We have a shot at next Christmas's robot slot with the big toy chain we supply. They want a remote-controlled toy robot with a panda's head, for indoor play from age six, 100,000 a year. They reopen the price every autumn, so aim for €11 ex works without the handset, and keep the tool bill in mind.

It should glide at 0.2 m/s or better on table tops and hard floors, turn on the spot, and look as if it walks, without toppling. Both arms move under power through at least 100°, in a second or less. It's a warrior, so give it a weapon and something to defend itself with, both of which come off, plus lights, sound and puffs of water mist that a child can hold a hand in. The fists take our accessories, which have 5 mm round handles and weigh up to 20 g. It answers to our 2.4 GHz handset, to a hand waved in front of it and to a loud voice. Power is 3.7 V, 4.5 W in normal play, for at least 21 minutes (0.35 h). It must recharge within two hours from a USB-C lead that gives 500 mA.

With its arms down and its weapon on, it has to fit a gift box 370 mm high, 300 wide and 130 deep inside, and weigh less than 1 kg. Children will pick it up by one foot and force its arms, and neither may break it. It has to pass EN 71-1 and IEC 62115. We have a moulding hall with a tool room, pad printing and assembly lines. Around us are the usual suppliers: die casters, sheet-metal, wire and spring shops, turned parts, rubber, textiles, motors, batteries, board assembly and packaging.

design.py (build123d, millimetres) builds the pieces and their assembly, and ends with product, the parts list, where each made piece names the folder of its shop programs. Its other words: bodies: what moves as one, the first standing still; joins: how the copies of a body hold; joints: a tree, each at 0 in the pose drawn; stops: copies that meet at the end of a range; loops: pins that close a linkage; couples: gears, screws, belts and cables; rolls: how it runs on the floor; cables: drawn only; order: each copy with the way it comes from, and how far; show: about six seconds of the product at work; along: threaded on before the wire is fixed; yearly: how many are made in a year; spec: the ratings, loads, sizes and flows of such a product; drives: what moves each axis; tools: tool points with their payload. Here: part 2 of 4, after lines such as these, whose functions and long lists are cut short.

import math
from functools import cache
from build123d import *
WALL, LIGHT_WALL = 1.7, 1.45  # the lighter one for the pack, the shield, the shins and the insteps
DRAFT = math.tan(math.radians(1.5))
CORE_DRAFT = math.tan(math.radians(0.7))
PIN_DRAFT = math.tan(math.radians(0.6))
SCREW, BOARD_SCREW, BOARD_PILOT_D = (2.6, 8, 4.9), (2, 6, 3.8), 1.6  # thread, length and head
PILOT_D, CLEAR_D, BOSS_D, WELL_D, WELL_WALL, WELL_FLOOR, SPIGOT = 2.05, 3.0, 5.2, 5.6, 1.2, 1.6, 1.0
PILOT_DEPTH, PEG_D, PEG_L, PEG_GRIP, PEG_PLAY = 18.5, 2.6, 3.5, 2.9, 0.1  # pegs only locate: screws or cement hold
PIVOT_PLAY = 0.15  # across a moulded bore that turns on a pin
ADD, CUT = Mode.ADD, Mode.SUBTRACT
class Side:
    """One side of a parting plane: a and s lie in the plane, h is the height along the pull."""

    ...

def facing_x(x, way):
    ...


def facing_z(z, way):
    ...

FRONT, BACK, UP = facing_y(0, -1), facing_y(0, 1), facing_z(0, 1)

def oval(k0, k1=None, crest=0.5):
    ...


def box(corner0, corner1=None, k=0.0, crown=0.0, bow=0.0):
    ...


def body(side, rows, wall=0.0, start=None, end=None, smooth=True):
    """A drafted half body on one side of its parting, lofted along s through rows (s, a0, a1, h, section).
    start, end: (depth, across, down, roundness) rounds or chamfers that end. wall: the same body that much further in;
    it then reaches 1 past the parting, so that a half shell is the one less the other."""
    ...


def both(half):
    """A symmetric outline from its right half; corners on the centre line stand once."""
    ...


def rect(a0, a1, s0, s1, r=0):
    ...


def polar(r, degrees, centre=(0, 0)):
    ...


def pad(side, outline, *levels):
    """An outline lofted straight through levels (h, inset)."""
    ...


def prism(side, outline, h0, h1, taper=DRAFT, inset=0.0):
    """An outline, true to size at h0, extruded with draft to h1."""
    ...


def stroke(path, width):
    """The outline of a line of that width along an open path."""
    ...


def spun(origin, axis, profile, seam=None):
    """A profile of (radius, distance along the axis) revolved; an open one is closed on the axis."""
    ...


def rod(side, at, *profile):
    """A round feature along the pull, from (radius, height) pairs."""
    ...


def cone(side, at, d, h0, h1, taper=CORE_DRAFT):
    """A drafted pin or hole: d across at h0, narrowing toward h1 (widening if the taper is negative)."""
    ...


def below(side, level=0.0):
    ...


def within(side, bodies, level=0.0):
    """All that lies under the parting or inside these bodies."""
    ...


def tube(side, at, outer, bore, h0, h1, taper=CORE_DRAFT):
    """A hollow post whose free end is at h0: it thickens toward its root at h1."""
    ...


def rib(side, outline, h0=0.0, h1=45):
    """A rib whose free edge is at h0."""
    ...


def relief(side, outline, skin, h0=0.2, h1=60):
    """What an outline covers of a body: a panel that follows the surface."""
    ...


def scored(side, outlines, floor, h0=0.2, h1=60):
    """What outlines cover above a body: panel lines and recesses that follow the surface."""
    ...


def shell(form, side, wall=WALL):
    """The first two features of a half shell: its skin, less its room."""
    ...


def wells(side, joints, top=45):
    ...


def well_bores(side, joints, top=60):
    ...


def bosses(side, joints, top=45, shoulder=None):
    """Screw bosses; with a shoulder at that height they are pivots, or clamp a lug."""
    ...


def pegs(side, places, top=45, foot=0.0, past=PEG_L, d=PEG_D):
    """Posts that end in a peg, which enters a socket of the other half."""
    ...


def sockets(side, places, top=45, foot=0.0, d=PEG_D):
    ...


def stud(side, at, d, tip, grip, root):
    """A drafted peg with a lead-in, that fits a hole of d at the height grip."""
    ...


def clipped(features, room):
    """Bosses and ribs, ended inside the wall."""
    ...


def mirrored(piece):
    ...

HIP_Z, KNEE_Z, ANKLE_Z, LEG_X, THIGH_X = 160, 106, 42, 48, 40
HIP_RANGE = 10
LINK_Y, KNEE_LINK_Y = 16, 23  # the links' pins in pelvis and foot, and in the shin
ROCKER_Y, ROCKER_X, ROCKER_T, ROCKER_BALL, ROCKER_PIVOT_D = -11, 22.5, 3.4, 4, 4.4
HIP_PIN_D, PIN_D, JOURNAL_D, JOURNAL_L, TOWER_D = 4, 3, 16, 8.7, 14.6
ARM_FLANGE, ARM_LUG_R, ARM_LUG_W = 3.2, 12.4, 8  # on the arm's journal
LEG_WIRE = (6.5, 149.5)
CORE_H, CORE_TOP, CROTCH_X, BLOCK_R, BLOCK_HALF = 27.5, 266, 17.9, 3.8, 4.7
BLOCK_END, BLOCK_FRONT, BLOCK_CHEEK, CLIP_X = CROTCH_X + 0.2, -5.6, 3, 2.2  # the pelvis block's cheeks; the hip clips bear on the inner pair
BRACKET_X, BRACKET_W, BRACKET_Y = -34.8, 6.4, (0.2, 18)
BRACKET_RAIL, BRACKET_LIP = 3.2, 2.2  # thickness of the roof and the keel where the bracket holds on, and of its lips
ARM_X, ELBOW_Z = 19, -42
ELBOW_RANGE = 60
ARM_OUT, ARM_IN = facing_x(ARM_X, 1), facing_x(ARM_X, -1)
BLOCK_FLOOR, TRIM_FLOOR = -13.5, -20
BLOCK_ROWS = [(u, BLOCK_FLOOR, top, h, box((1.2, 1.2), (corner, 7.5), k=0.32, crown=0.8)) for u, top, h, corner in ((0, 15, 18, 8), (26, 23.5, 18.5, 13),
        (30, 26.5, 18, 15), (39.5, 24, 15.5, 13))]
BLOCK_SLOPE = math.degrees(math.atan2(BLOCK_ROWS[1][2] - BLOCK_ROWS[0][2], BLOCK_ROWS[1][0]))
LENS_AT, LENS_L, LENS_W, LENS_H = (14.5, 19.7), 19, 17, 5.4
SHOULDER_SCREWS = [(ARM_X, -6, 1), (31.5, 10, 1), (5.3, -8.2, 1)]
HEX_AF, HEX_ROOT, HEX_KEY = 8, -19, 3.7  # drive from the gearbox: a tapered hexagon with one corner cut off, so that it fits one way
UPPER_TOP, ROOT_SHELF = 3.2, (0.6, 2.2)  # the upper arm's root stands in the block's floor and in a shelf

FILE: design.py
UPPER_H, UPPER_Y, UPPER_TAB, BARREL_R, UPPER_PEG = 8, 9.5, 1.8, 15.5, (5.2, -24)
FOREARM_ROWS = [(-88, 14, 14, 17.5), (-80, 15, 15, 18.5), (-59, 19, 21.5, 20.5), (-42, 19.5, 22.5, 20.5), (-22, 18, 18, 17.5)]  # z, half depth, inner and outer height
ELBOW_SCREW = [(0, ELBOW_Z, -UPPER_H - 1.2)]
WRIST_SCREW = [(0, -79, 1)]
FOREARM_PEGS, GUARD_SOCKETS, SOCKET_D, MOUNT_D = [(9, -73), (-9, -73)], [(0, -57), (0, -69)], 8, 5
GUARD_WALL, GUARD_HEM, GUARD_CUFF = 1.6, -86.8, -69.2
GUARD_ROWS = [(-104, 16.1, 20.5), (-87, 17.6, 23), (-80, 17.4, 22.5), (-59, 21.4, 24.5), (-42, 21.8, 24.5), (-23, 18.6, 20.5)]
BAND_ROWS = [(-104, 16.1, 17.6), (-87, 17.6, 18), (-80, 17.4, 18.2), (-59, 21.4, 24)]
WRIST_Y, WRIST_H, FIST_TOP, FIST_END, FIST_HOLE = 6, 5, -88.3, -117, (-99, 5.5)
FIST_PEGS = [(8, -96), (0, -108)]
ELBOW_RING, RING_SQUEEZE = 2.5, 0.18


def lens_side(h=(0, 0, 1)):
    """The sloping top of the shoulder block, as seen from above or, with h along y, from the seam."""
    c, s = polar(1, BLOCK_SLOPE)
    along, normal = (c, 0, s), (-s, 0, c)
    return Side((LENS_AT[0], 0, LENS_AT[1]), along, *(((0, 1, 0), normal) if h == (0, 0, 1) else (normal, h)))


def shoulder_form(side, wall):
    return [body(side.turned(), BLOCK_ROWS, wall, start=(1.2, 1.2, 1.2, 0), end=(4.5, (8, 4), 4, 0.3), smooth=False)]


def keyed_hexagon(key):
    corners = [polar(HEX_AF / math.sqrt(3), k * 60 - 30) for k in range(5)]
    flat = (HEX_AF / math.sqrt(3) - key) * math.sqrt(3)
    return [*corners, (-flat, -key), (flat, -key)]


def shoulder_notches(side):
    seam = lens_side(tuple(side.h))
    drive = prism(facing_x(0, 1), keyed_hexagon(HEX_KEY + 0.1), HEX_ROOT, 4, PIN_DRAFT, 0.01)
    return [drive, prism(side, rect(-JOURNAL_L - 5, 4, 3, 6.7), -1, 1.1), prism(seam, rect(-LENS_L / 2 - 0.3, LENS_L / 2 + 0.3, -3.6, 6), -1, LENS_W / 2 + 0.1),
            prism(seam, rect(-LENS_L / 2 - 1.6, LENS_L / 2 + 1.6, -4.25, -2.55), -1, LENS_W / 2 + 1.4, CORE_DRAFT),
            *(prism(side, rect(ARM_X - UPPER_H - 0.03, ARM_X + UPPER_H + 0.03, *z), -1, UPPER_Y + 0.05, PIN_DRAFT)
              for z in ((BLOCK_FLOOR - 2, BLOCK_FLOOR + 3.4), (ROOT_SHELF[0] - 1, ROOT_SHELF[1] + 1)))]


def journal(side):
    r = JOURNAL_D / 2
    return spun((0, 0, 0), (-1, 0, 0), [(r, -1.2), (r, JOURNAL_L), (r + 2, JOURNAL_L + 0.2), (r + 2, JOURNAL_L + ARM_FLANGE),
                                        (3, JOURNAL_L + ARM_FLANGE + 0.3)], side.h * -1) - below(side)


def shoulder_half(side, posts):
    seam = lens_side(tuple(side.h))
    ledge = rib(seam, rect(-LENS_L / 2 - 1.5, LENS_L / 2 + 1.5, -5.6, -4.2)) - spun(seam(0, 0), seam.s, [(1.55, -8), (1.55, 0)], side.h * -1)
    guides = [rib(side, rect(ARM_X + way * 5.7, ARM_X + way * 7, BLOCK_FLOOR + 0.5, ROOT_SHELF[0] + 0.5), UPPER_Y + 0.05) for way in (1, -1)]
    x, z, _ = SHOULDER_SCREWS[2]
    guides += [rib(side, rect(0.5, 39, *ROOT_SHELF), 0.05), rib(side, [(0.5, BLOCK_FLOOR + 0.5), (x, BLOCK_FLOOR + 0.5), (x, z - 2), (x - 2, z), (0.5, z)], 0.05)]
    with BuildPart() as half:
        shell(shoulder_form, side)
        add([journal(side), *clipped([*posts, ledge, *guides], within(side, shoulder_form(side, WALL / 2)))])
        if side is FRONT:
            add(prism(side, rect(-JOURNAL_L - ARM_FLANGE + 0.05, -JOURNAL_L - 0.25, -ARM_LUG_W / 2, ARM_LUG_W / 2), JOURNAL_D / 2 + 0.5, ARM_LUG_R, CORE_DRAFT))
        add([*shoulder_notches(side), *(well_bores(side, SHOULDER_SCREWS) if side is BACK else [])], mode=CUT)
    return half.part


@cache
def make_left_shoulder_front():
    return shoulder_half(FRONT, bosses(FRONT, SHOULDER_SCREWS))


@cache
def make_left_shoulder_back():
    return shoulder_half(BACK, wells(BACK, SHOULDER_SCREWS))


def make_shoulder_lens():
    outline = rect(-LENS_L / 2, LENS_L / 2, -LENS_W / 2, LENS_W / 2)
    with BuildPart() as lens:
        add(pad(UP, outline, (0, 0), (5, 0.1), (4.1 + LENS_H, 2.8)))
        add(prism(UP, outline, 0, 1.2, 0, -1.2))
        add(pad(UP, outline, (-1, 1.5), (4.3, 1.6), (2.6 + LENS_H, 3.7)), mode=CUT)
    return lens.part


def make_shoulder_trim():
    """The red band under the shoulder block; the upper arm's tabs carry it."""
    outline = [(ARM_X + a, s) for a, s in both([(11.5, -15.5), (15.5, -11.5), (15.5, 11.5), (11.5, 15.5)])]
    with BuildPart() as trim:
        add(pad(UP, outline, (TRIM_FLOOR, 1.2), (TRIM_FLOOR + 1.5, 0.15), (BLOCK_FLOOR - 0.05, 0)))
        add(prism(UP, outline, BLOCK_FLOOR + 1, TRIM_FLOOR + 1.6, DRAFT, 1.6), mode=CUT)
        add(prism(UP, rect(ARM_X - UPPER_H - 0.15, ARM_X + UPPER_H + 0.15, -UPPER_Y - 0.15, UPPER_Y + 0.15), TRIM_FLOOR - 1, TRIM_FLOOR + 3, 0), mode=CUT)
    return trim.part


def upper_arm_form(side, wall):
    top, sink = UPPER_H - wall, -1 * (wall > 0)
    barrel = rod(side, (0, ELBOW_Z), (BARREL_R - wall, sink), (BARREL_R - wall - 0.15, top - 1.2), (BARREL_R - wall - 1.3, top))
    return [pad(side, rect(-UPPER_Y, UPPER_Y, ELBOW_Z, UPPER_TOP, 1), (sink, wall), (top - 1.5, wall + 0.1), (top - 0.1, wall + 1.5)), barrel]


def upper_arm_notch():
    return spun(ARM_OUT(0, SHOULDER_SCREWS[0][1]), (0, 1, 0), [(4.25, -12), (4.25, 12)], (-1, 0, 0))


def make_upper_arm_half():
    """Two alike make an upper arm: each has one peg and one socket."""
    tabs = [body(ARM_OUT, [(-33, y - 2, y + 2, 4, box((0.8, 0.8))), (TRIM_FLOOR - 0.1, y - 2, y + 2, 7, box((0.8, 0.8)))]) for y in (UPPER_Y + UPPER_TAB - 2,
            2 - UPPER_Y - UPPER_TAB)]
    with BuildPart() as half:
        add([*upper_arm_form(ARM_OUT, 0), *tabs])
        add(upper_arm_form(ARM_OUT, 1.7), mode=CUT)
        add([*pegs(ARM_OUT, [UPPER_PEG], UPPER_H - 1.1), *sockets(ARM_OUT, [(-UPPER_PEG[0], UPPER_PEG[1])], UPPER_H - 1.1),
             cone(ARM_OUT, (0, ELBOW_Z), 11.4, UPPER_H - 3, UPPER_H - 1, 0)])
        add([cone(ARM_OUT, (0, ELBOW_Z), 8.6, 2, UPPER_H + 1, 0), upper_arm_notch()], mode=CUT)
    return half.part


def forearm_form(side, wall):
    inner = side is ARM_IN
    rows = [(z, -y, y, h_in if inner else h_out, box((9, 11), crown=0.7, bow=2) if inner else box((10, 9), k=0.5, crown=1, bow=1.2)) for z, y, h_in,
            h_out in FOREARM_ROWS]
    return [body(side, rows, wall, start=(1, 1, 1, 0), end=(15, 10, 9 if inner else 8.5, 0.5))]


def forearm_notches(side):
    """The slot that the upper arm swings in, whose ends are the elbow's stops, and the wrist."""
    reach = UPPER_Y + UPPER_TAB + 0.1
    heel = polar(reach, 180 + ELBOW_RANGE, (0, ELBOW_Z))
    slot = [(reach, ELBOW_Z), (reach, -10), (-45, -10), polar(45, 90 + ELBOW_RANGE, heel), heel]
    return [prism(side, slot, -1, UPPER_H + 0.3, CORE_DRAFT), prism(side, rect(-WRIST_Y - 0.2, WRIST_Y + 0.2, -92, -84), -1, WRIST_H + 0.1, CORE_DRAFT)]


@cache
def make_left_forearm_inner():
    side, elbow = ARM_IN, (0, ELBOW_Z)
    with BuildPart() as half:
        shell(forearm_form, side)
        add(scored(side, [both([(4, -56), (9, -47), (9, -38), (5, -32)])], forearm_form(side, 0.7)[0], 10), mode=CUT)
        add(forearm_notches(side), mode=CUT)
        inside = [*wells(side, ELBOW_SCREW), cone(side, elbow, 13.4, UPPER_H + ELBOW_RING * (1 - RING_SQUEEZE), 30, -CORE_DRAFT), *pegs(side, FOREARM_PEGS)]
        add(clipped(inside, within(side, forearm_form(side, 1.3))))
        add([*well_bores(side, ELBOW_SCREW), cone(side, WRIST_SCREW[0], 8.7, 10, 20, 0)], mode=CUT)
    return half.part


@cache
def make_left_forearm_outer():
    side = ARM_OUT
    with BuildPart() as half:
        shell(forearm_form, side)
        add(forearm_notches(side), mode=CUT)
        inside = [*bosses(side, ELBOW_SCREW + WRIST_SCREW), tube(side, (0, ELBOW_Z), 14, 11.2, UPPER_H + 0.05, 30), *sockets(side, FOREARM_PEGS)]
        add(clipped(inside, within(side, forearm_form(side, WALL / 2))))
        add([cone(side, p, SOCKET_D, 14, 25, 0) for p in GUARD_SOCKETS], mode=CUT)
    return half.part


def guard_form(side, wall):
    if side is ARM_IN:
        return [body(side, [(z, -y, y, h, box((8.4, 8), k=0.2, crown=0.3)) for z, y, h in BAND_ROWS], wall)]
    return [body(side, [(z, -y, y, h, box((8, 7), k=0.35, crown=0.5)) for z, y, h in GUARD_ROWS], wall, start=(3, 4, 1.5, 0), end=(12, 9, 5, 0.5))]


def guard_notches(side):
    """What is cut away above and below, seen from the front."""
    if side is ARM_IN:
        upper = [(-2, -80), (6, -79), (14, GUARD_CUFF - 0.8), (ARM_X, GUARD_CUFF), (ARM_X + 2, GUARD_CUFF), (ARM_X + 2, -50), (-12, -50), (-12, -80)]
        lower = [(-2, -91.5), (ARM_X, GUARD_HEM), (ARM_X + 2, GUARD_HEM), (ARM_X + 2, -110), (-2, -110)]
    else:
        upper = [(ARM_X - 2, GUARD_CUFF), (ARM_X, GUARD_CUFF), (28.5, -67.5, 1), (35, -46, 30), (35.5, -36, 12), (32.5, -23), (32.5, -10), (ARM_X - 2, -10)]
        lower = [(ARM_X - 2, GUARD_HEM), (35, GUARD_HEM - 0.6, 3), (36, -110), (ARM_X - 2, -110)]
    return [prism(BACK, outline, -30, 30, 0) for outline in (upper, lower)]


def make_forearm_guard():
    """Its two sockets are cemented in the forearm, and take the tapered pegs of the gun or the shield."""
    side = ARM_OUT
    with BuildPart() as guard:
        shell(guard_form, side, GUARD_WALL)
        add(relief(side, rect(-3, 3, -37, -29, 2.6), guard_form(side, -1)[0], 15) - guard_form(side, 0.8)[0])
        add(scored(side, [rect(way * 10.5, way * 16, -80, -79.2) for way in (1, -1)], guard_form(side, 0.4)[0], 8), mode=CUT)
        add(guard_notches(side), mode=CUT)
        add(clipped([stud(side, p, SOCKET_D, 16, 18.8, 26) for p in GUARD_SOCKETS], guard_form(side, 0.8)[0]))
        add([cone(side, p, MOUNT_D - 12 * PIN_DRAFT, 15, 27, -PIN_DRAFT) for p in GUARD_SOCKETS], mode=CUT)
    return guard.part


def make_wrist_band():
    """Closes the guard round the wrist; its screw also draws the forearm's halves together there."""
    side, z, crown = ARM_IN, WRIST_SCREW[0][1], BAND_ROWS[2][2] - 0.7
    seat = rib(side, rect(-5.5, 5.5, z - 6, z - 1.5, 1), 12, crown) - forearm_form(side, -0.1)[0]
    with BuildPart() as band:
        shell(guard_form, side, GUARD_WALL)
        add(guard_notches(side), mode=CUT)
        add([*wells(side, WRIST_SCREW, crown), seat])
        add(well_bores(side, WRIST_SCREW), mode=CUT)
    return band.part


def fist_form(side, wall):
    h = 13 if side is ARM_IN else 14.5
    palm = body(side, [(FIST_END + 1.4, -14.5, 15, h - 1, box((3, 3), k=0.5)), (-100, -15.5, 15.5, h, box((3, 4), k=0.5)),
                       (FIST_TOP, -13, 13, h - 1, box((3, 4), k=0.5))], wall, start=(5, 2.5, 5, 0.2), end=(2, 2, 2, 0.4))
    wrist = both([(WRIST_Y, -93), (WRIST_Y, -85.7), (WRIST_Y + 1.2, -85.6), (WRIST_Y + 1.2, -83.6)]) if not wall else rect(-WRIST_Y + wall, WRIST_Y - wall, -94,
            -83.6 - wall)
    return [palm, prism(side, wrist, -1 * (wall > 0), WRIST_H - wall)]


def fist_bore(side):
    return spun(side(0, FIST_HOLE[0]), (0, -1, 0), [(FIST_HOLE[1] / 2, 8), (FIST_HOLE[1] / 2, 22)], side.h * -1)


def fist_half(side, posts):
    inner = side is ARM_IN
    fingers = [body(side, [(FIST_END + abs(y) / 14, y - 3.6, y + 3.6, 13.2 if inner else 11, box((1.3, 1.3))), (-105.5, y - 3.6, y + 3.6, 14.2 if inner else 13,
            box((1.3, 1.3)))], start=(4.5, 1.2, 4.5, 0), end=(1, 0.8, 1, 0)) for y in (-12.3, -4.1, 4.1, 12.3)]
    thumb = [body(side, [(-105, -17, -6, 15.5, box((3, 4), k=0.4)), (-91, -15.5, -7, 14, box((3, 4), k=0.4))], start=(3, 2, 4, 0.4),
                  end=(4, 2, 4, 0.4))] if inner else []
    plate = [] if inner else [body(side, [(z, -y, y, h, box((3, 4), k=0.5)) for z, y, h in ((-104.5, 16.2, 15.2), (-99, 16.2, 15.2), (-91, 14.6, 14.6))],
                                   end=(1, 0.5, 0.5, 0))]
    with BuildPart() as half:
        add([*fist_form(side, 0), *fingers, *thumb, *plate])
        add(fist_form(side, 1.7), mode=CUT)
        add(clipped(posts, within(side, fist_form(side, 0.9))))
        add(fist_bore(side), mode=CUT)
    return half.part


@cache
def make_left_fist_inner():
    return fist_half(ARM_IN, pegs(ARM_IN, FIST_PEGS))


@cache
def make_left_fist_outer():
    return fist_half(ARM_OUT, sockets(ARM_OUT, FIST_PEGS))


# ---------------------------------------------------------------- gun and shield, on the forearms
GUN_X, GUN_TOP, GUN_BREECH, GUN_TIP, GUN_DISC = 56, -26, -76, -127, (56, -48)
GUN_PEGS = [(56, -44), (56, -60)]
GUARD_FACE = 43.7
SHIELD_X, SHIELD_TILT = 45, 8
SHIELD_SIDE = Side((SHIELD_X, -62 * polar(1, SHIELD_TILT)[1], -2), (0, *polar(1, SHIELD_TILT)), (0, *polar(1, 90 + SHIELD_TILT)), (1, 0, 0))
SHIELD = both([(6, -119), (9, -107), (16, -105), (18, -100), (27, -96), (29, -86), (27, -48), (30, -37), (12, -14),
               (9, -14 + 3 * math.tan(math.radians(SHIELD_TILT)))])


def gun_form(side, wall):
    rows = [(GUN_BREECH, 46.5, 65, 9.5, box((3, 3))), (-68, 44.5, 68, 10, box((4, 4))), (-40, 46, 67.5, 10, box((4, 4))),
            (GUN_TOP, 52.5, 63.5, 6.5, box((2.5, 2.5)))]
    barrel = spun((GUN_X, 0, 0), (0, 0, -1), [(5.6 - wall, -GUN_BREECH - 4), (5.6 - wall, -GUN_TIP - 3 - wall), (0, -GUN_TIP - 2.7 - wall)], side.h * -1)
    return [body(side, rows, wall, start=(2, 2, 2, 0), end=(1.5, 1.5, 1.5, 0), smooth=False), barrel if wall else barrel - below(side)]


def gun_half(side, posts):
    down = lambda at, *profile: spun((*at, 0), (0, 0, -1), profile, side.h * -1)
    barrels = [down(polar(4.2, k * 60 * side.h.Y, (GUN_X, 0)), (2.1, -GUN_BREECH - 1), (2.1, -GUN_TIP - 8)) for k in range(4)]
    tips = [down(polar(5.3, k * 60 * side.h.Y, (GUN_X, 0)), (2.3, -GUN_TIP - 5), (2.3, -GUN_TIP - 0.6), (1.2, -GUN_TIP)) for k in (0, 3)]
    bands = [down((GUN_X, 0), (3, z - 0.3), (r - 0.6, z), (r, z + 0.6), (r, z + length - 0.6), (r - 0.6, z + length), (3, z + length + 0.3)) for z, length,
             r in ((75, 4, 7), (93, 3, 7.2), (103, 3, 7.2), (112, 13, 8.2))]
    mounts = [spun((0, 0, z), (1, 0, 0), [(2, 36), (MOUNT_D / 2 - 0.01, 36.5), (MOUNT_D / 2 + 0.07, GUARD_FACE), (3.4, GUARD_FACE + 0.1), (3.4, 48)],
                   side.h * -1) for _, z in GUARD_SOCKETS]
    tips += [pad(side, rect(x - 2.2, x + 2.2, GUN_TIP, GUN_TIP + 4, 1), (0, 0), (5.8, 0.1), (6.8, 1)) for x in (GUN_X - 2.65, GUN_X + 2.65)]
    flutes = [prism(side, rect(GUN_X + x - 0.6, GUN_X + x + 0.6, GUN_TIP + 3.5, GUN_TIP + 13.5), h, 10, -0.1) for x, h in ((-5, 5.6), (0, 7.5), (5, 5.6))]
    breech = [(49.5, GUN_BREECH - 1), (49.5, -71.5), (57, -71.5), (63.5, -66), (63.5, GUN_BREECH - 1)]
    with BuildPart() as half:
        add(gun_form(side, 0)[0])
        add(scored(side, [breech], gun_form(side, 0.5)[0], 7.8), mode=CUT)
        add([gun_form(side, 0)[1], *barrels, *tips, *bands, *mounts, prism(side, [(66, -58), (70, -56), (70, -51), (66, -45)], 0, 2)])
        add(below(side), mode=CUT)
        add([rod(side, GUN_DISC, (7, 8), (6.9, 10.6), (6, 11.5)), prism(side, rect(52, 60, -63, -57, 1.5), 9, 10.5, 0.5)])
        add(rod(side, GUN_DISC, (4, 10.8), (4.8, 10.8), (5.1, 12), (3.7, 12), (4, 10.8)), mode=CUT)
        add([*flutes, prism(side, rect(GUN_X - 2.8, GUN_X + 2.8, GUN_DISC[1] - 0.5, GUN_DISC[1] + 0.5), 10.9, 12, -0.1)], mode=CUT)
        add([*gun_form(side, 1.7), down((GUN_X, 0), (3.9, 113.5), (5.8, 114), (5.8, 122), (3.9, 122.3))], mode=CUT)
        add(clipped(posts, within(side, gun_form(side, 0.9)[:1])))
    return mirrored(half.part)


def make_gun_front():
    return gun_half(FRONT, sockets(FRONT, GUN_PEGS))


def make_gun_back():
    return gun_half(BACK, pegs(BACK, GUN_PEGS))


def shield_dome(wall):
    section = box((5, 1.5), crown=7)
    return body(SHIELD_SIDE, [(-124, -42, 42, 7.5, box((5, 1), crown=3.5)), (-88, -42, 42, 11.5, section), (-55, -42, 42, 12, section),
                              (-8, -42, 42, 6.5, box((5, 1), crown=3))], wall)


def shield_form(side, wall):
    return [pad(side, SHIELD, (-1 * (wall > 0), wall), (4, wall + 0.1), (16, wall + 3)) & shield_dome(wall)]


def make_shield():
    side = SHIELD_SIDE
    lower = both([(4, -101), (11, -93), (21, -88), (22, -80), (17, -76), (17, -66), (21, -62), (21, -46), (11, -41), (7, -52)])
    upper = both([(4.5, -47), (11, -34), (8, -22)])
    with BuildPart() as shield:
        add(shield_form(side, 0))
        add([relief(side, o, shield_dome(-0.9), 5) for o in (lower, upper)])
        add(scored(side, [rect(-0.5, 0.5, -80, -58), rect(-0.6, 0.6, -42, -37), rect(-0.6, 0.6, -34, -25)], shield_dome(-0.2), 5), mode=CUT)
        add(shield_form(side, LIGHT_WALL), mode=CUT)
        r, seat = MOUNT_D / 2, GUARD_FACE - SHIELD_X
        posts = [rod(facing_x(SHIELD_X, 1), p, (1.3, seat - 7), (r - 0.4, seat - 7), (r - 0.005, seat - 6.5), (r + 0.07, seat), (r + 0.8, seat), (r + 1.1, 20),
                     (1, 20), (1.3, seat - 7)) for p in GUARD_SOCKETS]
        add(clipped(posts, within(side, shield_form(side, WALL / 2))))
    return shield.part


# ---------------------------------------------------------------- legs, drawn as the left one
THIGH_IN, THIGH_OUT = facing_x(THIGH_X, -1), facing_x(THIGH_X, 1)
LEG_IN, LEG_OUT = facing_x(LEG_X, -1), facing_x(LEG_X, 1)
HIP, KNEE, ANKLE = (0, HIP_Z), (0, KNEE_Z), (0, ANKLE_Z)
# Sections of the thigh: height, front, back, and the widths of the inner and the outer half.
THIGH_ROWS = [(95, -15, 15, 18.4, 25), (116, -24.5, 25, 18.5, 25), (128, -27, 28, 20.3, 23.4), (145, -30, 29, 21.5, 18.7), (169.5, -28, 26, 21.5, 12)]
THIGH_HEM, CHEEK = 116, 2.5
THIGH_SCREWS, THIGH_PEGS = [(-17, 149, 1), (-5, 146, 1)], [(-14, 125)]
HUB_X, KNEE_LINK_X, FOOT_LINK_X, LINK_T, ANKLE_PIN_L = 38.2, 38.5, 41.5, 2.8, 14
INSERT_PEG, INSERT_SLOPE, PIN_WAY_D = (0, 137), 0.275, 8.4
AXLE_IN_D, AXLE_OUT_D, HUB_WAIST = 8.85, 8.48, 11.5  # the knee guard's posts, and where the hip's bore is narrowest
EYE_R, BALL_SEAT, FOOT_LINK_BOW = 3.7, 15, 3.2  # the links' eyes, the floor of the rocker's slot, and the foot link's way past the knee
SHIN_ROWS = [(34, -17, 24.5, 20, 18.5), (55, -19.5, 24.5, 20.5, 18.5), (70, -23.5, 26, 22.5, 21), (83, -25.5, 27, 24.5, 22.5), (93, -25.5, 27, 23, 20)]
CALF_ROWS = [(50, -8, 22.5, 19.5, 17.5), (66, -11, 27, 24.2, 22.5), (80, -15, 29, 28, 25.5), (91.5, -14, 28.5, 26, 22.5)]
TONGUE_TOP = 112
SHIN_SCREWS, ANKLE_SCREW, LUG_H = [(3.5, 78, -5)], [(*ANKLE, 4.6)], 3.4
SHIN_PEGS = [(-14.5, 95), (-10, 60)]
KNEE_SCREWS, KNEE_AXLE = [(-32.6, 101.5, 1)], [(*KNEE, -8)]
GUARD_PEG = (-16, 101)  # keys the knee guard to the shin
BAND_Z, DISC_R, KNEE_WALL = (96.5, 114), 16.5, 1.75


def thigh_form(side, wall):
    inner = side is THIGH_IN
    section = box((11, 9), (10, 8), k=0.2, crown=0.3, bow=2) if inner else box((14, 11), (12, 9), k=0.5, crown=0.3, bow=1.5)
    rows = [(z, y0, y1, h_in if inner else h_out, box((5, 4), k=section[5], crown=0.2, bow=1) if z < KNEE_Z else section) for z, y0, y1, h_in,
            h_out in THIGH_ROWS]
    return [body(side, rows, wall, start=(9, 9, 0.8, 0.5), end=(12, (15, 10), 9 if inner else 3, 0.55))]


def cheek_face(side):
    """How high the inside of the thigh's cheek lies over the thigh's seam."""
    return THIGH_ROWS[0][3 if side is THIGH_IN else 4] - CHEEK


def thigh_notches(side):
    return [prism(side, rect(-40, 40, 85, THIGH_HEM), -1, cheek_face(side)), prism(side, rect(-18, 21, THIGH_HEM - 3, THIGH_HEM + 3), -1, 12),
            prism(side, rect(18, 29, THIGH_HEM - 2, THIGH_HEM + 5), -1, 2.2)]


def swept_hole(r, angle, d):
    """The outline of the slot that a pin at r from the hip needs, at that angle from the back."""
    ends = [polar(r, angle + way * HIP_RANGE, HIP) for way in (1, -1)]
    (y0, y1), (z0, z1) = (sorted(v) for v in zip(*ends))
    return rect(y0 - d / 2 - 0.1, y1 + d / 2 + 0.3, z0 - d / 2, z1 + d / 2, d / 2)


def thigh_slots(inset, foot):
    """The link rod's sweep, whose ends stop the hip, and the slot for the rocker's ball."""
    ball = rect(ROCKER_Y - ROCKER_BALL / 2 - 0.4, ROCKER_Y + ROCKER_BALL / 2 + 0.15, HIP_Z - ROCKER_BALL / 2 - 0.04, HIP_Z + ROCKER_BALL / 2 + 0.04)
    return [prism(THIGH_IN, outline, h + foot, 30, -CORE_DRAFT, inset) for outline, h in ((swept_hole(LINK_Y, 0, HIP_PIN_D + 0.1), THIGH_X - HUB_X),
            (ball, BALL_SEAT))]


@cache
def make_left_thigh_inner():
    side, face, bore = THIGH_IN, THIGH_ROWS[-1][3], HIP_PIN_D / 2 + 0.05
    web = rib(side, rect(-1.4, -0.2, THIGH_SCREWS[1][1], HIP_Z + 12), THIGH_X - HUB_X + 0.7)  # braces the hub against a sideways pull on the leg
    with BuildPart() as half:
        shell(thigh_form, side)
        add(thigh_notches(side), mode=CUT)
        inside = [*wells(side, THIGH_SCREWS), *pegs(side, THIGH_PEGS), cone(side, HIP, 7.6, THIGH_X - HUB_X, 30, -CORE_DRAFT), web, *thigh_slots(-1.5, 0)]
        add(clipped(inside, within(side, thigh_form(side, WALL / 2))))
        add(rod(side, HIP, (4.4, face - 2.4), (3.7, face + 0.35)))
        add([*well_bores(side, THIGH_SCREWS), rod(side, HIP, (bore + 0.11, 0), (bore, HUB_WAIST), (bore + 0.13, 25)),
             *thigh_slots(0, -1)], mode=CUT)
        add([cone(side, LEG_WIRE, 6.5, 17, 25, 0), cone(side, KNEE, AXLE_IN_D + PIVOT_PLAY, 10, 25, 0)], mode=CUT)
    return half.part


@cache
def make_left_thigh_outer():
    side = THIGH_OUT
    # The links' eyes lie between two fences, in line with the slot that the link rod comes through
    fences = [rib(side, rect(y, y + way * 1.3, HIP_Z - 4, HIP_Z + top), KNEE_LINK_X + 0.3 - THIGH_X)
              for y, way, top in ((LINK_Y - EYE_R - 0.6, -1, 4), (LINK_Y + EYE_R + 0.4, 1, 3))]
    keeper = rib(side, rect(LINK_Y - EYE_R - 1, LINK_Y - 2.6, HIP_Z - 4, HIP_Z + 4), FOOT_LINK_X + LINK_T + 0.3 - THIGH_X)
    with BuildPart() as half:
        shell(thigh_form, side)
        add(thigh_notches(side), mode=CUT)
        add(clipped([*bosses(side, THIGH_SCREWS), *sockets(side, THIGH_PEGS), *fences, keeper], within(side, thigh_form(side, WALL / 2))))
        add([cone(side, HIP, PIN_WAY_D, 8, 25, 0), cone(side, INSERT_PEG, 3.4, 15, 25, 0), cone(side, KNEE, AXLE_OUT_D + PIVOT_PLAY, 15, 30, 0)], mode=CUT)
    return half.part


def insert_side():
    """The thigh's outer face."""
    return Side((THIGH_X + 14.9, 0, HIP_Z), (0, 1, 0), (-INSERT_SLOPE, 0, 1), (1, 0, 0))


def make_thigh_insert():
    """Covers the hip pin's head."""
    side, outline = insert_side(), both([(0, -34, 3), (10.5, -24, 2), (11, -2, 2), (6, 5.2, 2)])
    with BuildPart() as insert:
        add(pad(side, outline, (0, 0), (1.2, 0.1), (2.8, 1.5)))
        add(pad(side, outline, (1.9, 3.8), (3, 3)), mode=CUT)
        add([pad(side, rect(-5.5, 5.5, -19, -8, 5.4), (1.5, 0), (3, 0.9))])
        add(pad(side, rect(-3.4, 3.4, -16.9, -10.1, 3.3), (2, 0.4), (3.1, 0)), mode=CUT)
        for at, d, bore, h in ((HIP, PIN_WAY_D, 5.8, 14.9), (INSERT_PEG, 3.4, 0, 21.2)):
            add(stud(THIGH_OUT, at, d, h - 4.6, h - 1.2, h + 1.2))
            if bore:
                add(cone(THIGH_OUT, at, bore, h - 5, h - 0.4), mode=CUT)
    return insert.part


def shin_form(side, wall):
    k = 3 if side is LEG_IN else 4
    shin = body(side, [(*r[:3], r[k], box((13, 12), (13, 11), k=0.55, bow=2)) for r in SHIN_ROWS], wall, start=(3, 3, 2, 0.5), end=(4, 2, 4, 0.5))
    calf = body(side, [(*r[:3], r[k], box((9, 5), (15, 14), k=0.52, crown=1.2, bow=1)) for r in CALF_ROWS], wall, end=(9, (9, 3), 7, 0.5))
    h = LEG_X - THIGH_X + cheek_face(THIGH_IN) - 0.25 if side is LEG_IN else THIGH_X + cheek_face(THIGH_OUT) - LEG_X - 0.25
    section = box((10, 9), (9, 7), k=0.5)
    return [shin, calf, body(side, [(84, -23.5, 27.6, h, section), (100, -23, 30, h, section), (TONGUE_TOP, -22.5, 30, h, section)], wall,
                             end=(2, 2, 1.5, 0.5))]


def shin_notches(side):
    return [prism(side, rect(-12, 27.4, TONGUE_TOP - 3.5, TONGUE_TOP + 3), -1, 19 if side is LEG_IN else 8), prism(side, rect(-13, 21.5, 30, 38), -1, 15)]


def calf_seam(side):
    return scored(side, [stroke([(-9, 87), (-13.5, 80), (-12.5, 69), (-8.5, 57), (-8, 50)], 0.6)], shin_form(side, 0.45)[:2], 10)


def ankle_keeper(side):
    """Keeps the foot link and its pin in place."""
    return rib(side, rect(LINK_Y - 0.7, LINK_Y + 0.7, ANKLE_Z - 3, ANKLE_Z + 8), ANKLE_PIN_L / 2 + 0.2)


@cache
def make_left_shin_inner():
    side, seat = LEG_IN, LEG_X - HUB_X
    pivot = rod(side, (KNEE_LINK_Y, KNEE_Z), (1.2, seat - 6.6), ((PIN_D - PEG_PLAY) / 2, seat - 6.2), ((PIN_D - PEG_PLAY) / 2, seat - 3.5),
                (PIN_D / 2 + 0.07, seat), (1.95, seat), (2.2, 30))
    with BuildPart() as half:
        shell(shin_form, side, LIGHT_WALL)
        add([*shin_notches(side), *calf_seam(side)], mode=CUT)
        add(clipped([*wells(side, SHIN_SCREWS + ANKLE_SCREW), *pegs(side, SHIN_PEGS), pivot, ankle_keeper(side)], within(side, shin_form(side, WALL / 2))))
        add([*well_bores(side, SHIN_SCREWS + ANKLE_SCREW), cone(side, KNEE, AXLE_IN_D, 18, 30, 0), cone(side, GUARD_PEG, 3.2, 18, 30, 0)], mode=CUT)
    return half.part

@cache
def make_left_shin_outer():
    side, tip = LEG_OUT, KNEE_LINK_X + LINK_T + 0.3 - LEG_X
    r = PIN_D / 2
    socket = rod(side, (KNEE_LINK_Y, KNEE_Z), (r + 0.3, tip), (2.6, tip), (2.92, 20), (r - 0.26, 20), (r, tip + PEG_GRIP), (r, tip + 0.3), (r + 0.3, tip))
    with BuildPart() as half:
        shell(shin_form, side, LIGHT_WALL)
        add([*shin_notches(side), *calf_seam(side)], mode=CUT)
        inside = [*bosses(side, SHIN_SCREWS), *bosses(side, ANKLE_SCREW, shoulder=LUG_H + 0.2), *sockets(side, SHIN_PEGS), socket, ankle_keeper(side)]
        add(clipped(inside, within(side, shin_form(side, WALL / 2))))
        add(cone(side, KNEE, AXLE_OUT_D, 8, 30, 0), mode=CUT)
    return half.part


def band_height(side):
    return 29 if side is LEG_IN else 21.5


def knee_form(side, wall):
    h = band_height(side)
    rows = [(76, -32, 11.5, 3), (90, -37, 17.5, 6), (BAND_Z[0] - 1.5, -38.5, h, 16), (BAND_Z[1] + 1.5, -39.5, h, 16), (119, -39.5, 18, 8), (134, -38.5, 11, 4)]
    carrier = body(side, [(z, y, 0, top, box((c, top - 9.5), (1, 1), bow=0.6)) for z, y, top, c in rows], wall, start=(2, 2, 2, 0), end=(2, 2, 2, 0),
                   smooth=False)
    rows = [(79, -35, 8.5), (92, -40.5, 13.5), (97, -41.5, 17), (113, -42.5, 16.5), (133, -41, 9)]
    plate = body(side, [(z, y, y + 11, top, box((2, 2), (1, 1), bow=1)) for z, y, top in rows], wall, start=(1.5, 1.5, 1.5, 0), end=(3, 2.5, 1.5, 0),
                 smooth=False)
    cap = body(side, [(z, y, y + 12, top, box((2.6, 2.6), (1, 1), bow=0.6)) for z, y, top in ((91, -43.6, 10), (98, -45, 11.3), (112, -45.8, 11.3),
            (120, -45.3, 10))], wall, start=(3.5, 2.6, 4, 0), end=(3.5, 2.6, 4, 0))
    return [carrier, plate, cap]


def knee_notch(side):
    """All behind the front plate, but for the band."""
    outline = [(-27, 70), (-28, 91), (-23.5, BAND_Z[0], 2), (-9, BAND_Z[0]), (-9, BAND_Z[1]), (-23, BAND_Z[1], 2), (-29.3, 119), (-34.6, 140), (22, 140),
               (22, 70)]
    return [prism(side, outline, -1, band_height(side) + 0.3), prism(side, rect(-15, 5, 90, 120), -1, band_height(side) - KNEE_WALL)]


def knee_disc(side, wall):
    base, top = band_height(side) - 0.9, band_height(side) + 5.8
    if wall:
        return rod(side, KNEE, (DISC_R - wall, base - 3), (DISC_R - wall - 0.1, top - 3.6 - wall * 0.2), (DISC_R - wall - 2.6, top - wall * 1.3))
    return rod(side, KNEE, (DISC_R, base), (DISC_R, base + 1.8), (DISC_R - 0.2, top - 3), (DISC_R - 3.4, top), (10, top), (9.4, top - 1.2), (5.8, top - 1.2),
               (5.2, top - 0.1))


def knee_half(side, posts, bores=()):
    with BuildPart() as half:
        shell(knee_form, side, KNEE_WALL)
        add(knee_notch(side), mode=CUT)
        add(knee_disc(side, 0))
        add([prism(side, stroke([polar(r, way, KNEE) for r in (4.8, 10.4)], 2), band_height(side) + 4.2, band_height(side) + 5.5, 0.2) for way in (90, 210, 330)])
        add(knee_disc(side, KNEE_WALL), mode=CUT)
        add(clipped(posts, within(side, [*knee_form(side, WALL / 2), cone(side, KNEE, 31, -1, band_height(side) + 3.8)])))
        if bores:
            add(list(bores), mode=CUT)
    return half.part


@cache
def make_left_knee_guard_inner():
    key = rod(LEG_IN, GUARD_PEG, (1.2, 20.5), (1.5, 20.9), (1.5, band_height(LEG_IN) + 3.5))
    return knee_half(LEG_IN, [*wells(LEG_IN, KNEE_SCREWS + KNEE_AXLE), key], well_bores(LEG_IN, KNEE_SCREWS + KNEE_AXLE))


@cache
def make_left_knee_guard_outer():
    r, tip = BOSS_D / 2, -KNEE_AXLE[0][2]
    post = rod(LEG_OUT, KNEE, (PILOT_D / 2 + 0.3, tip), (r, tip), (r, tip + SPIGOT + 0.2), (4.15, tip + SPIGOT + 0.2), (4.4, 30), (0.78, 30),
               (PILOT_D / 2, tip + 0.4), (PILOT_D / 2 + 0.3, tip))
    return knee_half(LEG_OUT, [*bosses(LEG_OUT, KNEE_SCREWS), post])


KNEE_LINK_L, FOOT_LINK_L = math.dist((LINK_Y, HIP_Z), (KNEE_LINK_Y, KNEE_Z)), HIP_Z - ANKLE_Z - 0.04
FOOT_LINK_W, FOOT_LINK_H, FOOT_LINK_FLANGE, FOOT_LINK_END = 6.4, 5.8, 1.6, 11  # its channel, which ends this far from the eyes
LEG_SETTLE = 0.1  # the foot link is this much short, as the leg is when its weight takes up the pivots' play
LINK_SIDE = facing_x(0, 1)


def link_eyes(*eyes):
    """Bores (z, pin) with a lead-in on each face."""
    return [rod(LINK_SIDE, (0, z), (r + 0.6, -0.1), (r, 0.5), (r, LINK_T - 0.5), (r + 0.6, LINK_T + 0.1))
            for z, r in ((z, (pin + PIVOT_PLAY) / 2) for z, pin in eyes)]


def make_knee_link():
    """A flat bar with an eye at each end; the upper eye is at the origin."""
    with BuildPart() as bar:
        with BuildSketch(Plane.YZ):
            with Locations((0, -KNEE_LINK_L / 2)):
                Rectangle(4.4, KNEE_LINK_L)
            for z, r in ((0, EYE_R), (-KNEE_LINK_L, PIN_D / 2 + 1.9)):
                with Locations((0, z)):
                    Circle(r)
        extrude(amount=LINK_T)
        add(link_eyes((0, HIP_PIN_D), (-KNEE_LINK_L, PIN_D + PEG_PLAY)), mode=CUT)
    return bar.part


def make_foot_link():
    """A channel, which doesn't buckle when the robot is lifted by a foot. Its ends are alike: in the right leg it stands on its head."""
    ends = (-LEG_SETTLE / 2, LEG_SETTLE / 2 - FOOT_LINK_L)
    path = lambda short: [(-FOOT_LINK_BOW * short / (FOOT_LINK_L / 2 - 8), ends[0] - short), (-FOOT_LINK_BOW, 8 - FOOT_LINK_L / 2),
                          (-FOOT_LINK_BOW, -8 - FOOT_LINK_L / 2), (-FOOT_LINK_BOW * short / (FOOT_LINK_L / 2 - 8), ends[1] + short)]
    with BuildPart() as bar:
        add(prism(LINK_SIDE, stroke(path(0), FOOT_LINK_W - 0.4), 0, LINK_T, 0))
        add([cone(LINK_SIDE, (0, z), 2 * EYE_R, 0, LINK_T, 0) for z in ends])
        add(pad(LINK_SIDE, stroke(path(FOOT_LINK_END), FOOT_LINK_W), (0, 0.02), (LINK_T / 2, 0), (FOOT_LINK_H, 0.08)))
        add(prism(LINK_SIDE, stroke(path(FOOT_LINK_END + 1.6), FOOT_LINK_W - 2 * FOOT_LINK_FLANGE), 1.8, FOOT_LINK_H + 1, -DRAFT), mode=CUT)
        add(link_eyes(*((z, HIP_PIN_D) for z in ends)), mode=CUT)
    return bar.part


HIP_PIN_HEAD, HIP_RING, LINK_ROD_L, LINK_ROD_NOSE = (7.6, 1.4), 2, 95, (1.4, 3)
CLIP_GROOVE, CLIP_D, CLIP_T = 3.2, 7, 0.6  # DIN 6799
HIP_HEAD_X = HUB_X + HIP_RING * (1 - RING_SQUEEZE)
HIP_PIN_L, HIP_GROOVE = HIP_HEAD_X - 0.3, (CLIP_X - CLIP_T - HIP_HEAD_X, CLIP_X + 0.05 - HIP_HEAD_X)


def hip_pin_profile():
    r, (d, h) = HIP_PIN_D / 2, HIP_PIN_HEAD
    return [(0, -HIP_PIN_L), (r - 0.4, -HIP_PIN_L), (r, 0.5 - HIP_PIN_L), (r, 0), (d / 2, 0), (d / 2, h - 0.3), (d / 2 - 0.3, h), (0, h)]


def make_hip_pin():
    """A clip inside the pelvis block keeps it in, and sets how far its head squeezes the hip's friction ring."""
    with BuildPart() as pin:
        with BuildSketch(Plane.XZ):
            Polygon(*hip_pin_profile(), align=None)
            with Locations((CLIP_GROOVE / 2, HIP_GROOVE[0])):
                Rectangle(1, HIP_GROOVE[1] - HIP_GROOVE[0], align=(Align.MIN, Align.MIN), mode=CUT)
        revolve(axis=Axis.Z)
    return pin.part


def pointed_profile(d, length, nose=None):
    """nose: across the tip, and its length."""
    r, half, (tip, taper) = d / 2, length / 2, nose or (d - 0.5, 0.4)
    return [(0, -half), (tip / 2, -half), (r, taper - half), (r, half - taper), (tip / 2, half), (0, half)]


def pointed_bar(d, length, nose=None):
    with BuildPart() as bar:
        with BuildSketch(Plane.XZ):
            Polygon(*pointed_profile(d, length, nose), align=None)
        revolve(axis=Axis.Z)
    return bar.part


def make_link_rod():
    """Knurled in the middle, where the pelvis block holds it. Its long noses find the links' eyes, and it stops the stride."""
    return pointed_bar(HIP_PIN_D, LINK_ROD_L, LINK_ROD_NOSE)


# ---------------------------------------------------------------- feet
SOLE_Z, FOOT_H, RIM_Z, TOE_Y, HEEL_Y, INSTEP_Y = 3, 33, 24, -67, 47, (-41.5, -5)
FOOT_ROWS = [(TOE_Y, 35.5, 32, (16, 20), 0.55), (-39, 38.5, FOOT_H, (17, 20), 0.55), (-6, 47, FOOT_H, (25, 9), 0.3), (25, 47, FOOT_H, (25, 9), 0.3),
             (HEEL_Y, 39, 32, (17, 11), 0.3)]  # y, top, half width, upper corner, roundness
WHEEL_AT, WHEEL_D, WHEEL_X, WHEEL_W = (27, 12.9), 26, 17.5, 7
ROLLER_AT, ROLLER_D, ROLLER_W = (-48, 6.4), 13, 9.4
HEEL_SKID = [(41, 5.6), (42, 1, 0.8), (45, 1, 0.8), (46.4, 6.5)]  # 1 over the floor: it catches the robot if it rocks back on its wheels
TOE_SCREWS, HEEL_SCREW = [(-59, 11.5, -8), (-51, 27.5, -9)], [(35.5, 31, -13)]
EARS, EAR_PEG_D = [(-29, 11), (-36, 19.5)], 3.2  # pegs through the gear case's and the instep's ears
CUFF_DISC, CUFF_DISC_R, CUFF_PEG, CUFF_SCREW = (5, ANKLE_Z), 15.5, (5, 39), [(-26, 47.3, 1)]
CUFF_WELL_MOUTH = polar(2.6, 130, CUFF_SCREW[0])


def foot_form(side, wall):
    rows = [(y, SOLE_Z, top, h, box((3, 3.5), corner, k=k, bow=0.01)) for y, top, h, corner, k in FOOT_ROWS]
    return [body(side.turned(), rows, wall, start=(26, (2, 15), 23, 0.58), end=(9, (2, 8), 9, 0.4))]


def foot_notches(side):
    y0, y1 = INSTEP_Y
    cuts = [prism(side, [(y0 + 0.6, RIM_Z - 0.4), (y1 + 0.6, RIM_Z - 0.4), (y1 + 0.6, 60), (y0 - 3.6, 60)], -1, 36, CORE_DRAFT),
            prism(side, rect(y1 - 3, 29.5, 38, 60), -1, 24.2),
            prism(side, rect(WHEEL_AT[0] - 13, WHEEL_AT[0] + 13.5, -2, 8), -1, WHEEL_X + WHEEL_W + 1)]
    return cuts + [prism(side, rect(ROLLER_AT[0] - 7.3, ROLLER_AT[0] + 7.3, -2, 8), -1, 2 * ROLLER_W + 1.4)] * (side is LEG_OUT)


def foot_half(side, posts, bores=()):
    start = 0.1 if side is LEG_IN else 2 * ROLLER_W + 1.2
    with BuildPart() as half:
        add(foot_form(side, 0))
        add([pad(side, rect(23, 37, 7.5, 24.5, 1), (FOOT_H - 1.5, 0), (FOOT_H + 0.4, 0.1), (FOOT_H + 1.2, 1.2)),
             pad(side, rect(-6, 24, 7.2, 21.6), (FOOT_H - 1, 0), (FOOT_H + 0.45, 0.4))])
        add(prism(side, HEEL_SKID, 0, 8))
        add(foot_form(side, WALL), mode=CUT)
        add(foot_notches(side), mode=CUT)
        bearing = [cone(side, ROLLER_AT, 5, start, 40, -CORE_DRAFT)]
        add(clipped([*posts, *bearing], within(side, foot_form(side, WALL / 2))))
        add([rod(side, ROLLER_AT, (1.3, start - 0.1), (1.02, start + 0.4), (0.988, start + 5.2 - PEG_GRIP), (0.988, start + 5.2)),
             cone(side, CUFF_PEG, 4, 22, 36, 0), *bores], mode=CUT)
    return half.part


@cache
def make_left_foot_inner():
    return foot_half(LEG_IN, [*wells(LEG_IN, TOE_SCREWS + HEEL_SCREW), *pegs(LEG_IN, EARS, foot=1.05, past=PEG_L + 1, d=EAR_PEG_D)],
                     well_bores(LEG_IN, TOE_SCREWS + HEEL_SCREW))


@cache
def make_left_foot_outer():
    return foot_half(LEG_OUT, [*bosses(LEG_OUT, TOE_SCREWS + HEEL_SCREW), *sockets(LEG_OUT, EARS, foot=1.05, d=EAR_PEG_D)])


INSTEP_SIDE = facing_z(RIM_Z + 0.1, 1)


def instep_form(side, wall):
    rows = [(INSTEP_Y[0] + 1, -31.8, 31.8, 13.2, oval(0.7)), (-32, -31.5, 31.5, 19.5, oval(0.64)), (INSTEP_Y[1], -30.5, 30.5, 23, oval(0.7))]
    return [body(side, rows, wall)]


def instep_notch():
    return prism(INSTEP_SIDE, both([(15, -31.3), (22, -26, 4), (26.3, -17, 6), (27.2, 2)]), -1, 30)


def make_instep():
    y, z = EARS[1]
    ear = pad(UP, rect(-1, 1, y - 3.3, y + 3.3), (z - 3.3, 0.12), (RIM_Z, 0), (RIM_Z + 22, -0.24))
    with BuildPart() as instep:
        shell(instep_form, INSTEP_SIDE, LIGHT_WALL)
        add(instep_notch(), mode=CUT)
        add(clipped([ear], within(INSTEP_SIDE, instep_form(INSTEP_SIDE, WALL / 2))))
        add(cone(facing_x(0, 1), EARS[1], EAR_PEG_D + 0.3, -3, 3, 0), mode=CUT)
    return instep.part


def cuff_form(side, wall):
    rows = [(-36, 44, 34, (19, 23), 0.52), (-21, 56.5, 34, (31, 23), 0.55), (-11, 62, 34.2, (37, 12), 0.35), (-2, 72, 34.8, (46, 11), 0.18),
            (27, 72, 34.8, (46, 11), 0.18)]
    return [body(side.turned(), [(y, 10, top, h, box((2, 1), corner, k=k, bow=0.01)) for y, top, h, corner, k in rows], wall)]


def cuff_notch(side):
    """All but the strap over the instep and the plate beside the ankle."""
    kept = [(-15, RIM_Z + 0.6), (-6.5, RIM_Z + 0.6), (-3, 31), (19, 31), (21.5, 46), (15, 64.5), (4, 64), (-8.5, 47), (-13, 47.5), (-22, 58), (-33.5, 49),
            (-31.5, 42), (-22, 34)]
    return [prism(side, rect(-45, 35, 0, 80), -1, 37) - prism(side, kept, -2, 38, -CORE_DRAFT, 0.3), prism(side, rect(-22.4, 30, 30, 80), -1, 18)]


def cuff_disc(side):
    return rod(side, CUFF_DISC, (CUFF_DISC_R, 27), (CUFF_DISC_R - 0.1, 33), (CUFF_DISC_R - 2, 35), (11, 35), (10.2, 34.2), (8, 34.2), (6.5, 35.6))


def cuff_half(side, posts, bores=()):
    with BuildPart() as half:
        add(cuff_form(side, 0))
        add(cuff_form(side, 1.7), mode=CUT)
        add(cuff_notch(side), mode=CUT)
        add(cuff_disc(side) - cuff_form(side, 0.8)[0])
        add(rod(side, CUFF_DISC, (CUFF_DISC_R - 1.9, 20), (CUFF_DISC_R - 2.1, 32), (CUFF_DISC_R - 3, 32.8)), mode=CUT)
        add([*clipped(posts, within(side, cuff_form(side, 0.8))), stud(side, CUFF_PEG, 4, 24.5, 26.5, 33.5)])
        if bores:
            add(list(bores), mode=CUT)
    return half.part


@cache
def make_left_cuff_inner():
    return cuff_half(LEG_IN, wells(LEG_IN, CUFF_SCREW), [*well_bores(LEG_IN, CUFF_SCREW), cone(LEG_IN, CUFF_WELL_MOUTH, 5.2, 6, 30, -DRAFT)])


@cache
def make_left_cuff_outer():
    return cuff_half(LEG_OUT, bosses(LEG_OUT, CUFF_SCREW))


# ---------------------------------------------------------------- mist cannon: its axis is y
CANNON_X, CANNON_Z = -50.5, 294.5
CANNON_IN, CANNON_OUT = facing_x(0, 1), facing_x(0, -1)
CANNON_ROWS = [(-48, -14.5, 14.5, 14.5), (-30, -15.5, 16, 15.5), (10, -15.5, 16.5, 15.5), (38, -14.5, 14.5, 14)]
MUZZLE_Y, MUZZLE_R, MUZZLE_LAMP, BAFFLE_Y = -58, 11.8, 8.2, -44.3
KEEL_Z, FILLER_Y, FILLER_D = -17, 15, 7
CANNON_SCREWS, NOSE_SCREWS, NOSE_FLOOR = [(32.3, 0, 1)], [(-29.8, 12.2), (-29.8, -12.2)], 1.4  # the wells are in the outer half
DRAINS, VENT = (-37, -8.3, 24.5), (0, 1.65)  # spilt water leaves by slots in the lower seam; a pinhole in the plug lets air into the tank
TANK_Y, TANK_R, TANK_WALL, SLEEVE_D, SLEEVE_T = (-42.2, 26), 9, 1.3, 19, 4
WICK_D, WICK_SPRING_L, NOZZLE_END = 8, 8, 41.4


def pod_overhang(side):
    """The room under a side pod where it stands out beside the muzzle."""
    return prism(side, rect(-55, -46.7, -7, 7), -2, MUZZLE_R + 0.4)


def cannon_form(side, wall):
    along = side.turned()
    main = body(along, [(*r, oval(0.58)) for r in CANNON_ROWS], wall, start=(1.5, 1.2, 1.2, 0), end=(5, 5, 5, 0.5))
    pod = body(along, [(-48 if wall else -50, -4.5, 4.5, 16.8, box((3.2, 3.2), k=0.55)), (-27, -4, 4, 17.2, box((3, 3), k=0.55))], wall, start=(2, 1.5, 1.5, 0))
    locker = body(along, [(-27, -7, 6.5, 17, box((1.5, 1.5))), (-10, -7, 6.5, 17, box((1.5, 1.5)))], wall, start=(1.2, 1.2, 1.2, 0), end=(1.2, 1.2, 1.2, 0))
    keel = body(along, [(BRACKET_Y[0] - 4, KEEL_Z + 0.05, 0, 7.4, box((1.5, 1.5))), (BRACKET_Y[1] + 4, KEEL_Z - 0.25, 0, 7.4, box((1.5, 1.5)))], wall)
    return [main, pod if wall else pod - pod_overhang(side), locker, keel]


def cannon_notches(side):
    return [spun((0, 0, 0), (0, 1, 0), [(MUZZLE_R + 0.15, -52), (MUZZLE_R + 0.15, BAFFLE_Y - 2), (MUZZLE_R + 0.95, BAFFLE_Y - 2),
                                        (MUZZLE_R + 0.95, BAFFLE_Y - 0.04), (MUZZLE_R - 2, BAFFLE_Y - 0.2)], side.h * -1),
            spun((0, FILLER_Y, 0), (0, 0, 1), [(FILLER_D / 2 + 1.45, 10), (FILLER_D / 2 + 1.45, 20)], side.h * -1),
            prism(side, rect(BAFFLE_Y - 2.1, BAFFLE_Y, -MUZZLE_R - 1.7, -MUZZLE_R + 1), -1, 1.1),
            *(prism(side, rect(y - 2, y + 2, KEEL_Z - 2, -11.8), -1, 1.2) for y in DRAINS),
            prism(side, rect(BRACKET_Y[0] - 0.2, BRACKET_Y[1] + 0.2, KEEL_Z - 2, KEEL_Z + BRACKET_RAIL + 1), -1, BRACKET_W)
            & prism(BACK, rect(-BRACKET_W / 2 - 0.06, BRACKET_W / 2 + 0.06, KEEL_Z - 4, 0), -1, BRACKET_Y[1] + 2, CORE_DRAFT)]


def nose_well_bores():
    head = BOARD_SCREW[2] / 2 + 0.25
    return [rod(CANNON_OUT, p, (1.15, -1), (1.15, NOSE_FLOOR), (head, NOSE_FLOOR), (head + 0.2, 18)) for p in NOSE_SCREWS]


def cannon_half(side, posts, bores=()):
    hole = lambda r: spun((0, 0, 0), (0, 1, 0), [(r, -60), (r, 40)], side.h * -1)
    wire_way = prism(side, [(-50, 5), (-40, 5), (-40, 9.8), (30, 9.8), (30, 12.6), (-50, 12.6)], -1, 1.8)
    ribs = [rib(side, rect(y, y + 1.5, -20, 20)) - hole(r) - wire_way for y, r in ((BAFFLE_Y + 0.15, 6.5), (-33, TANK_R + 0.1), (-9, TANK_R - 0.4))]
    if side is CANNON_IN:
        ribs[1] -= prism(side, rect(-35, -30, 5, 25), -1, 20)  # the leads pass under the upper screw
    ribs.append(rib(side, rect(TANK_Y[1] + 0.15, TANK_Y[1] + (2.5 if side is CANNON_OUT else 1.6), -7, 7), 3))
    (y0, y1), top = BRACKET_Y, KEEL_Z + BRACKET_RAIL - 0.1
    ribs.append(rib(side, [(y0 - 3, KEEL_Z + 1), (y1 + 3, KEEL_Z + 1), (y1 + 3, top + (y1 + 3) * CORE_DRAFT), (y0 - 3, top - 3 * CORE_DRAFT)]))
    lines = [[(-36, 10.6), (-33, 9), (-12, 9), (-10, 10.4), (-12, 11.6), (-33, 11.6)], stroke([(-6, -11), (-6, 3), (-2, 7), (28, 7)], 0.6),
             stroke([(-42, -9), (-30, -9), (-27, -11), (-10, -11)], 0.6)]
    with BuildPart() as half:
        add(cannon_form(side, 0)[0])
        add(scored(side, lines, cannon_form(side, 0.6)[0], 5), mode=CUT)
        add(cannon_form(side, 0)[1:])
        add([prism(side, rect(-24, -13, -4.5, 4, 1.5), 16.4, 20, -0.3), prism(side, rect(-41, -31, -0.8, 0.8), 16.4, 20, -0.3)], mode=CUT)
        add(cannon_form(side, WALL), mode=CUT)
        add(clipped([*posts, *ribs], within(side, cannon_form(side, WALL / 2))))
        add([*cannon_notches(side), *bores], mode=CUT)
    return half.part


def make_cannon_inner():
    posts = [cone(CANNON_IN, p, 4.2, 0, 16, -CORE_DRAFT) for p in NOSE_SCREWS]
    return cannon_half(CANNON_IN, [*bosses(CANNON_IN, CANNON_SCREWS), *posts], [cone(CANNON_IN, p, BOARD_PILOT_D, -0.5, 5.4, PIN_DRAFT) for p in NOSE_SCREWS])


def make_cannon_outer():
    posts = [cone(CANNON_OUT, p, BOARD_SCREW[2] + 2.5, 0, 16, -CORE_DRAFT) for p in NOSE_SCREWS]
    return cannon_half(CANNON_OUT, [*wells(CANNON_OUT, CANNON_SCREWS), *posts], [*well_bores(CANNON_OUT, CANNON_SCREWS), *nose_well_bores()])


def muzzle_wire_notch():
    return prism(FRONT, rect(-1.9, 1.9, MUZZLE_R - 2.6, MUZZLE_R + 2), -BAFFLE_Y - 1, 2.4 - BAFFLE_Y)


def make_muzzle():
    """Its nozzle is tight in the mist disc's sleeve and widens outward, so that what condenses in it runs out at the front."""
    r, face, foot = MUZZLE_R, -MUZZLE_Y, -BAFFLE_Y
    profile = [(3.7, face), (5.4, face), (5.8, face - 0.8), (r - 1.2, face - 0.8), (r - 0.15, face - 2), (r, foot + 1.9), (r + 0.7, foot + 1.9),
               (r + 0.7, foot + 0.1), (r - 1.5, foot + 0.1),
               (r - 1.7, face - 2.6), (5.8, face - 2.6), (5.62, NOZZLE_END + 0.4), (5.3, NOZZLE_END), (3.3, NOZZLE_END), (3.7, face)]
    with BuildPart() as muzzle:
        add(rod(FRONT, (0, 0), *profile))
        add(prism(FRONT, rect(-1, 1, -r - 1.5, -r), foot + 0.1, foot + 1.9, 0))
        add([cone(FRONT, (0, MUZZLE_LAMP), 3.1, face - 4, face + 1, 0), muzzle_wire_notch()], mode=CUT)
    return muzzle.part


def bracket_outline():
    """Seen from the front. A groove on each side takes the torso's roof at the foot, and the cannon's keel at the head."""
    keel, half = CANNON_Z + KEEL_Z, BRACKET_W / 2
    roof, ceiling, floor = CORE_TOP, CORE_TOP - BRACKET_RAIL, keel + BRACKET_RAIL
    foot = lambda way, seat: [(BRACKET_X + way * a, z) for a, z in ((half + 1.3, ceiling - BRACKET_LIP), (half + 1.9, ceiling - BRACKET_LIP + 0.6),
                              (half + 1.9, ceiling), (half, ceiling), (half, roof), (half + seat, roof), (half + seat, roof + 1.3))]
    head = lambda way, seat: [(CANNON_X + way * a, z) for a, z in ((half + seat, keel - 0.5), (half + seat, keel), (half, keel), (half, floor),
                                                                   (half + 2.1, floor), (half + 2.1, floor + BRACKET_LIP))]
    return [*foot(1, 1.4), (BRACKET_X + half, roof + 2.2), (BRACKET_X + half, roof + 5), *head(1, 6.3)[1:], *head(-1, 1.6)[::-1], *foot(-1, 5.5)[::-1]]


def channel_outline(foot, head):
    keel, half = CANNON_Z + KEEL_Z, 1.15
    return [(BRACKET_X + half, foot), (BRACKET_X + half, CORE_TOP + 3.7), (CANNON_X + 8.6, keel - 2.4), (CANNON_X + 3.3, keel - 2.1),
            (CANNON_X + half, keel - 0.4), (CANNON_X + half, head), (CANNON_X - half, head), (CANNON_X - half, keel - 1.1),
            (BRACKET_X - half - 7, CORE_TOP + 3.1), (BRACKET_X - half, CORE_TOP + 2.6), (BRACKET_X - half, foot)]


CHANNEL_FLOOR, LEAD_ROOM = BRACKET_Y[0] + 2.3, 2.7


def bracket_channel():
    return prism(BACK, channel_outline(CORE_TOP - 8, CANNON_Z + KEEL_Z + 8), BRACKET_Y[1] + 1, CHANNEL_FLOOR, PIN_DRAFT)


def make_cannon_bracket():
    """A channel for the mist leads. It wedges into the torso's back and is cemented there and in the cannon's inner half, so the outer half comes off alone."""
    with BuildPart() as bracket:
        add(prism(BACK, bracket_outline(), *BRACKET_Y, CORE_DRAFT))
        add(bracket_channel(), mode=CUT)
    return bracket.part


def make_bracket_seal():
    """Soft; pushed into the channel behind the leads, it keeps water out of the torso. Hot-melt closes the gaps between the leads"""
    outline = channel_outline(CORE_TOP - BRACKET_RAIL - 1, CANNON_Z + KEEL_Z + BRACKET_RAIL + BRACKET_LIP - 0.4)
    with BuildPart() as seal:
        add(prism(BACK, outline, BRACKET_Y[1] - 0.1, CHANNEL_FLOOR + LEAD_ROOM, PIN_DRAFT, -0.15))
    return seal.part
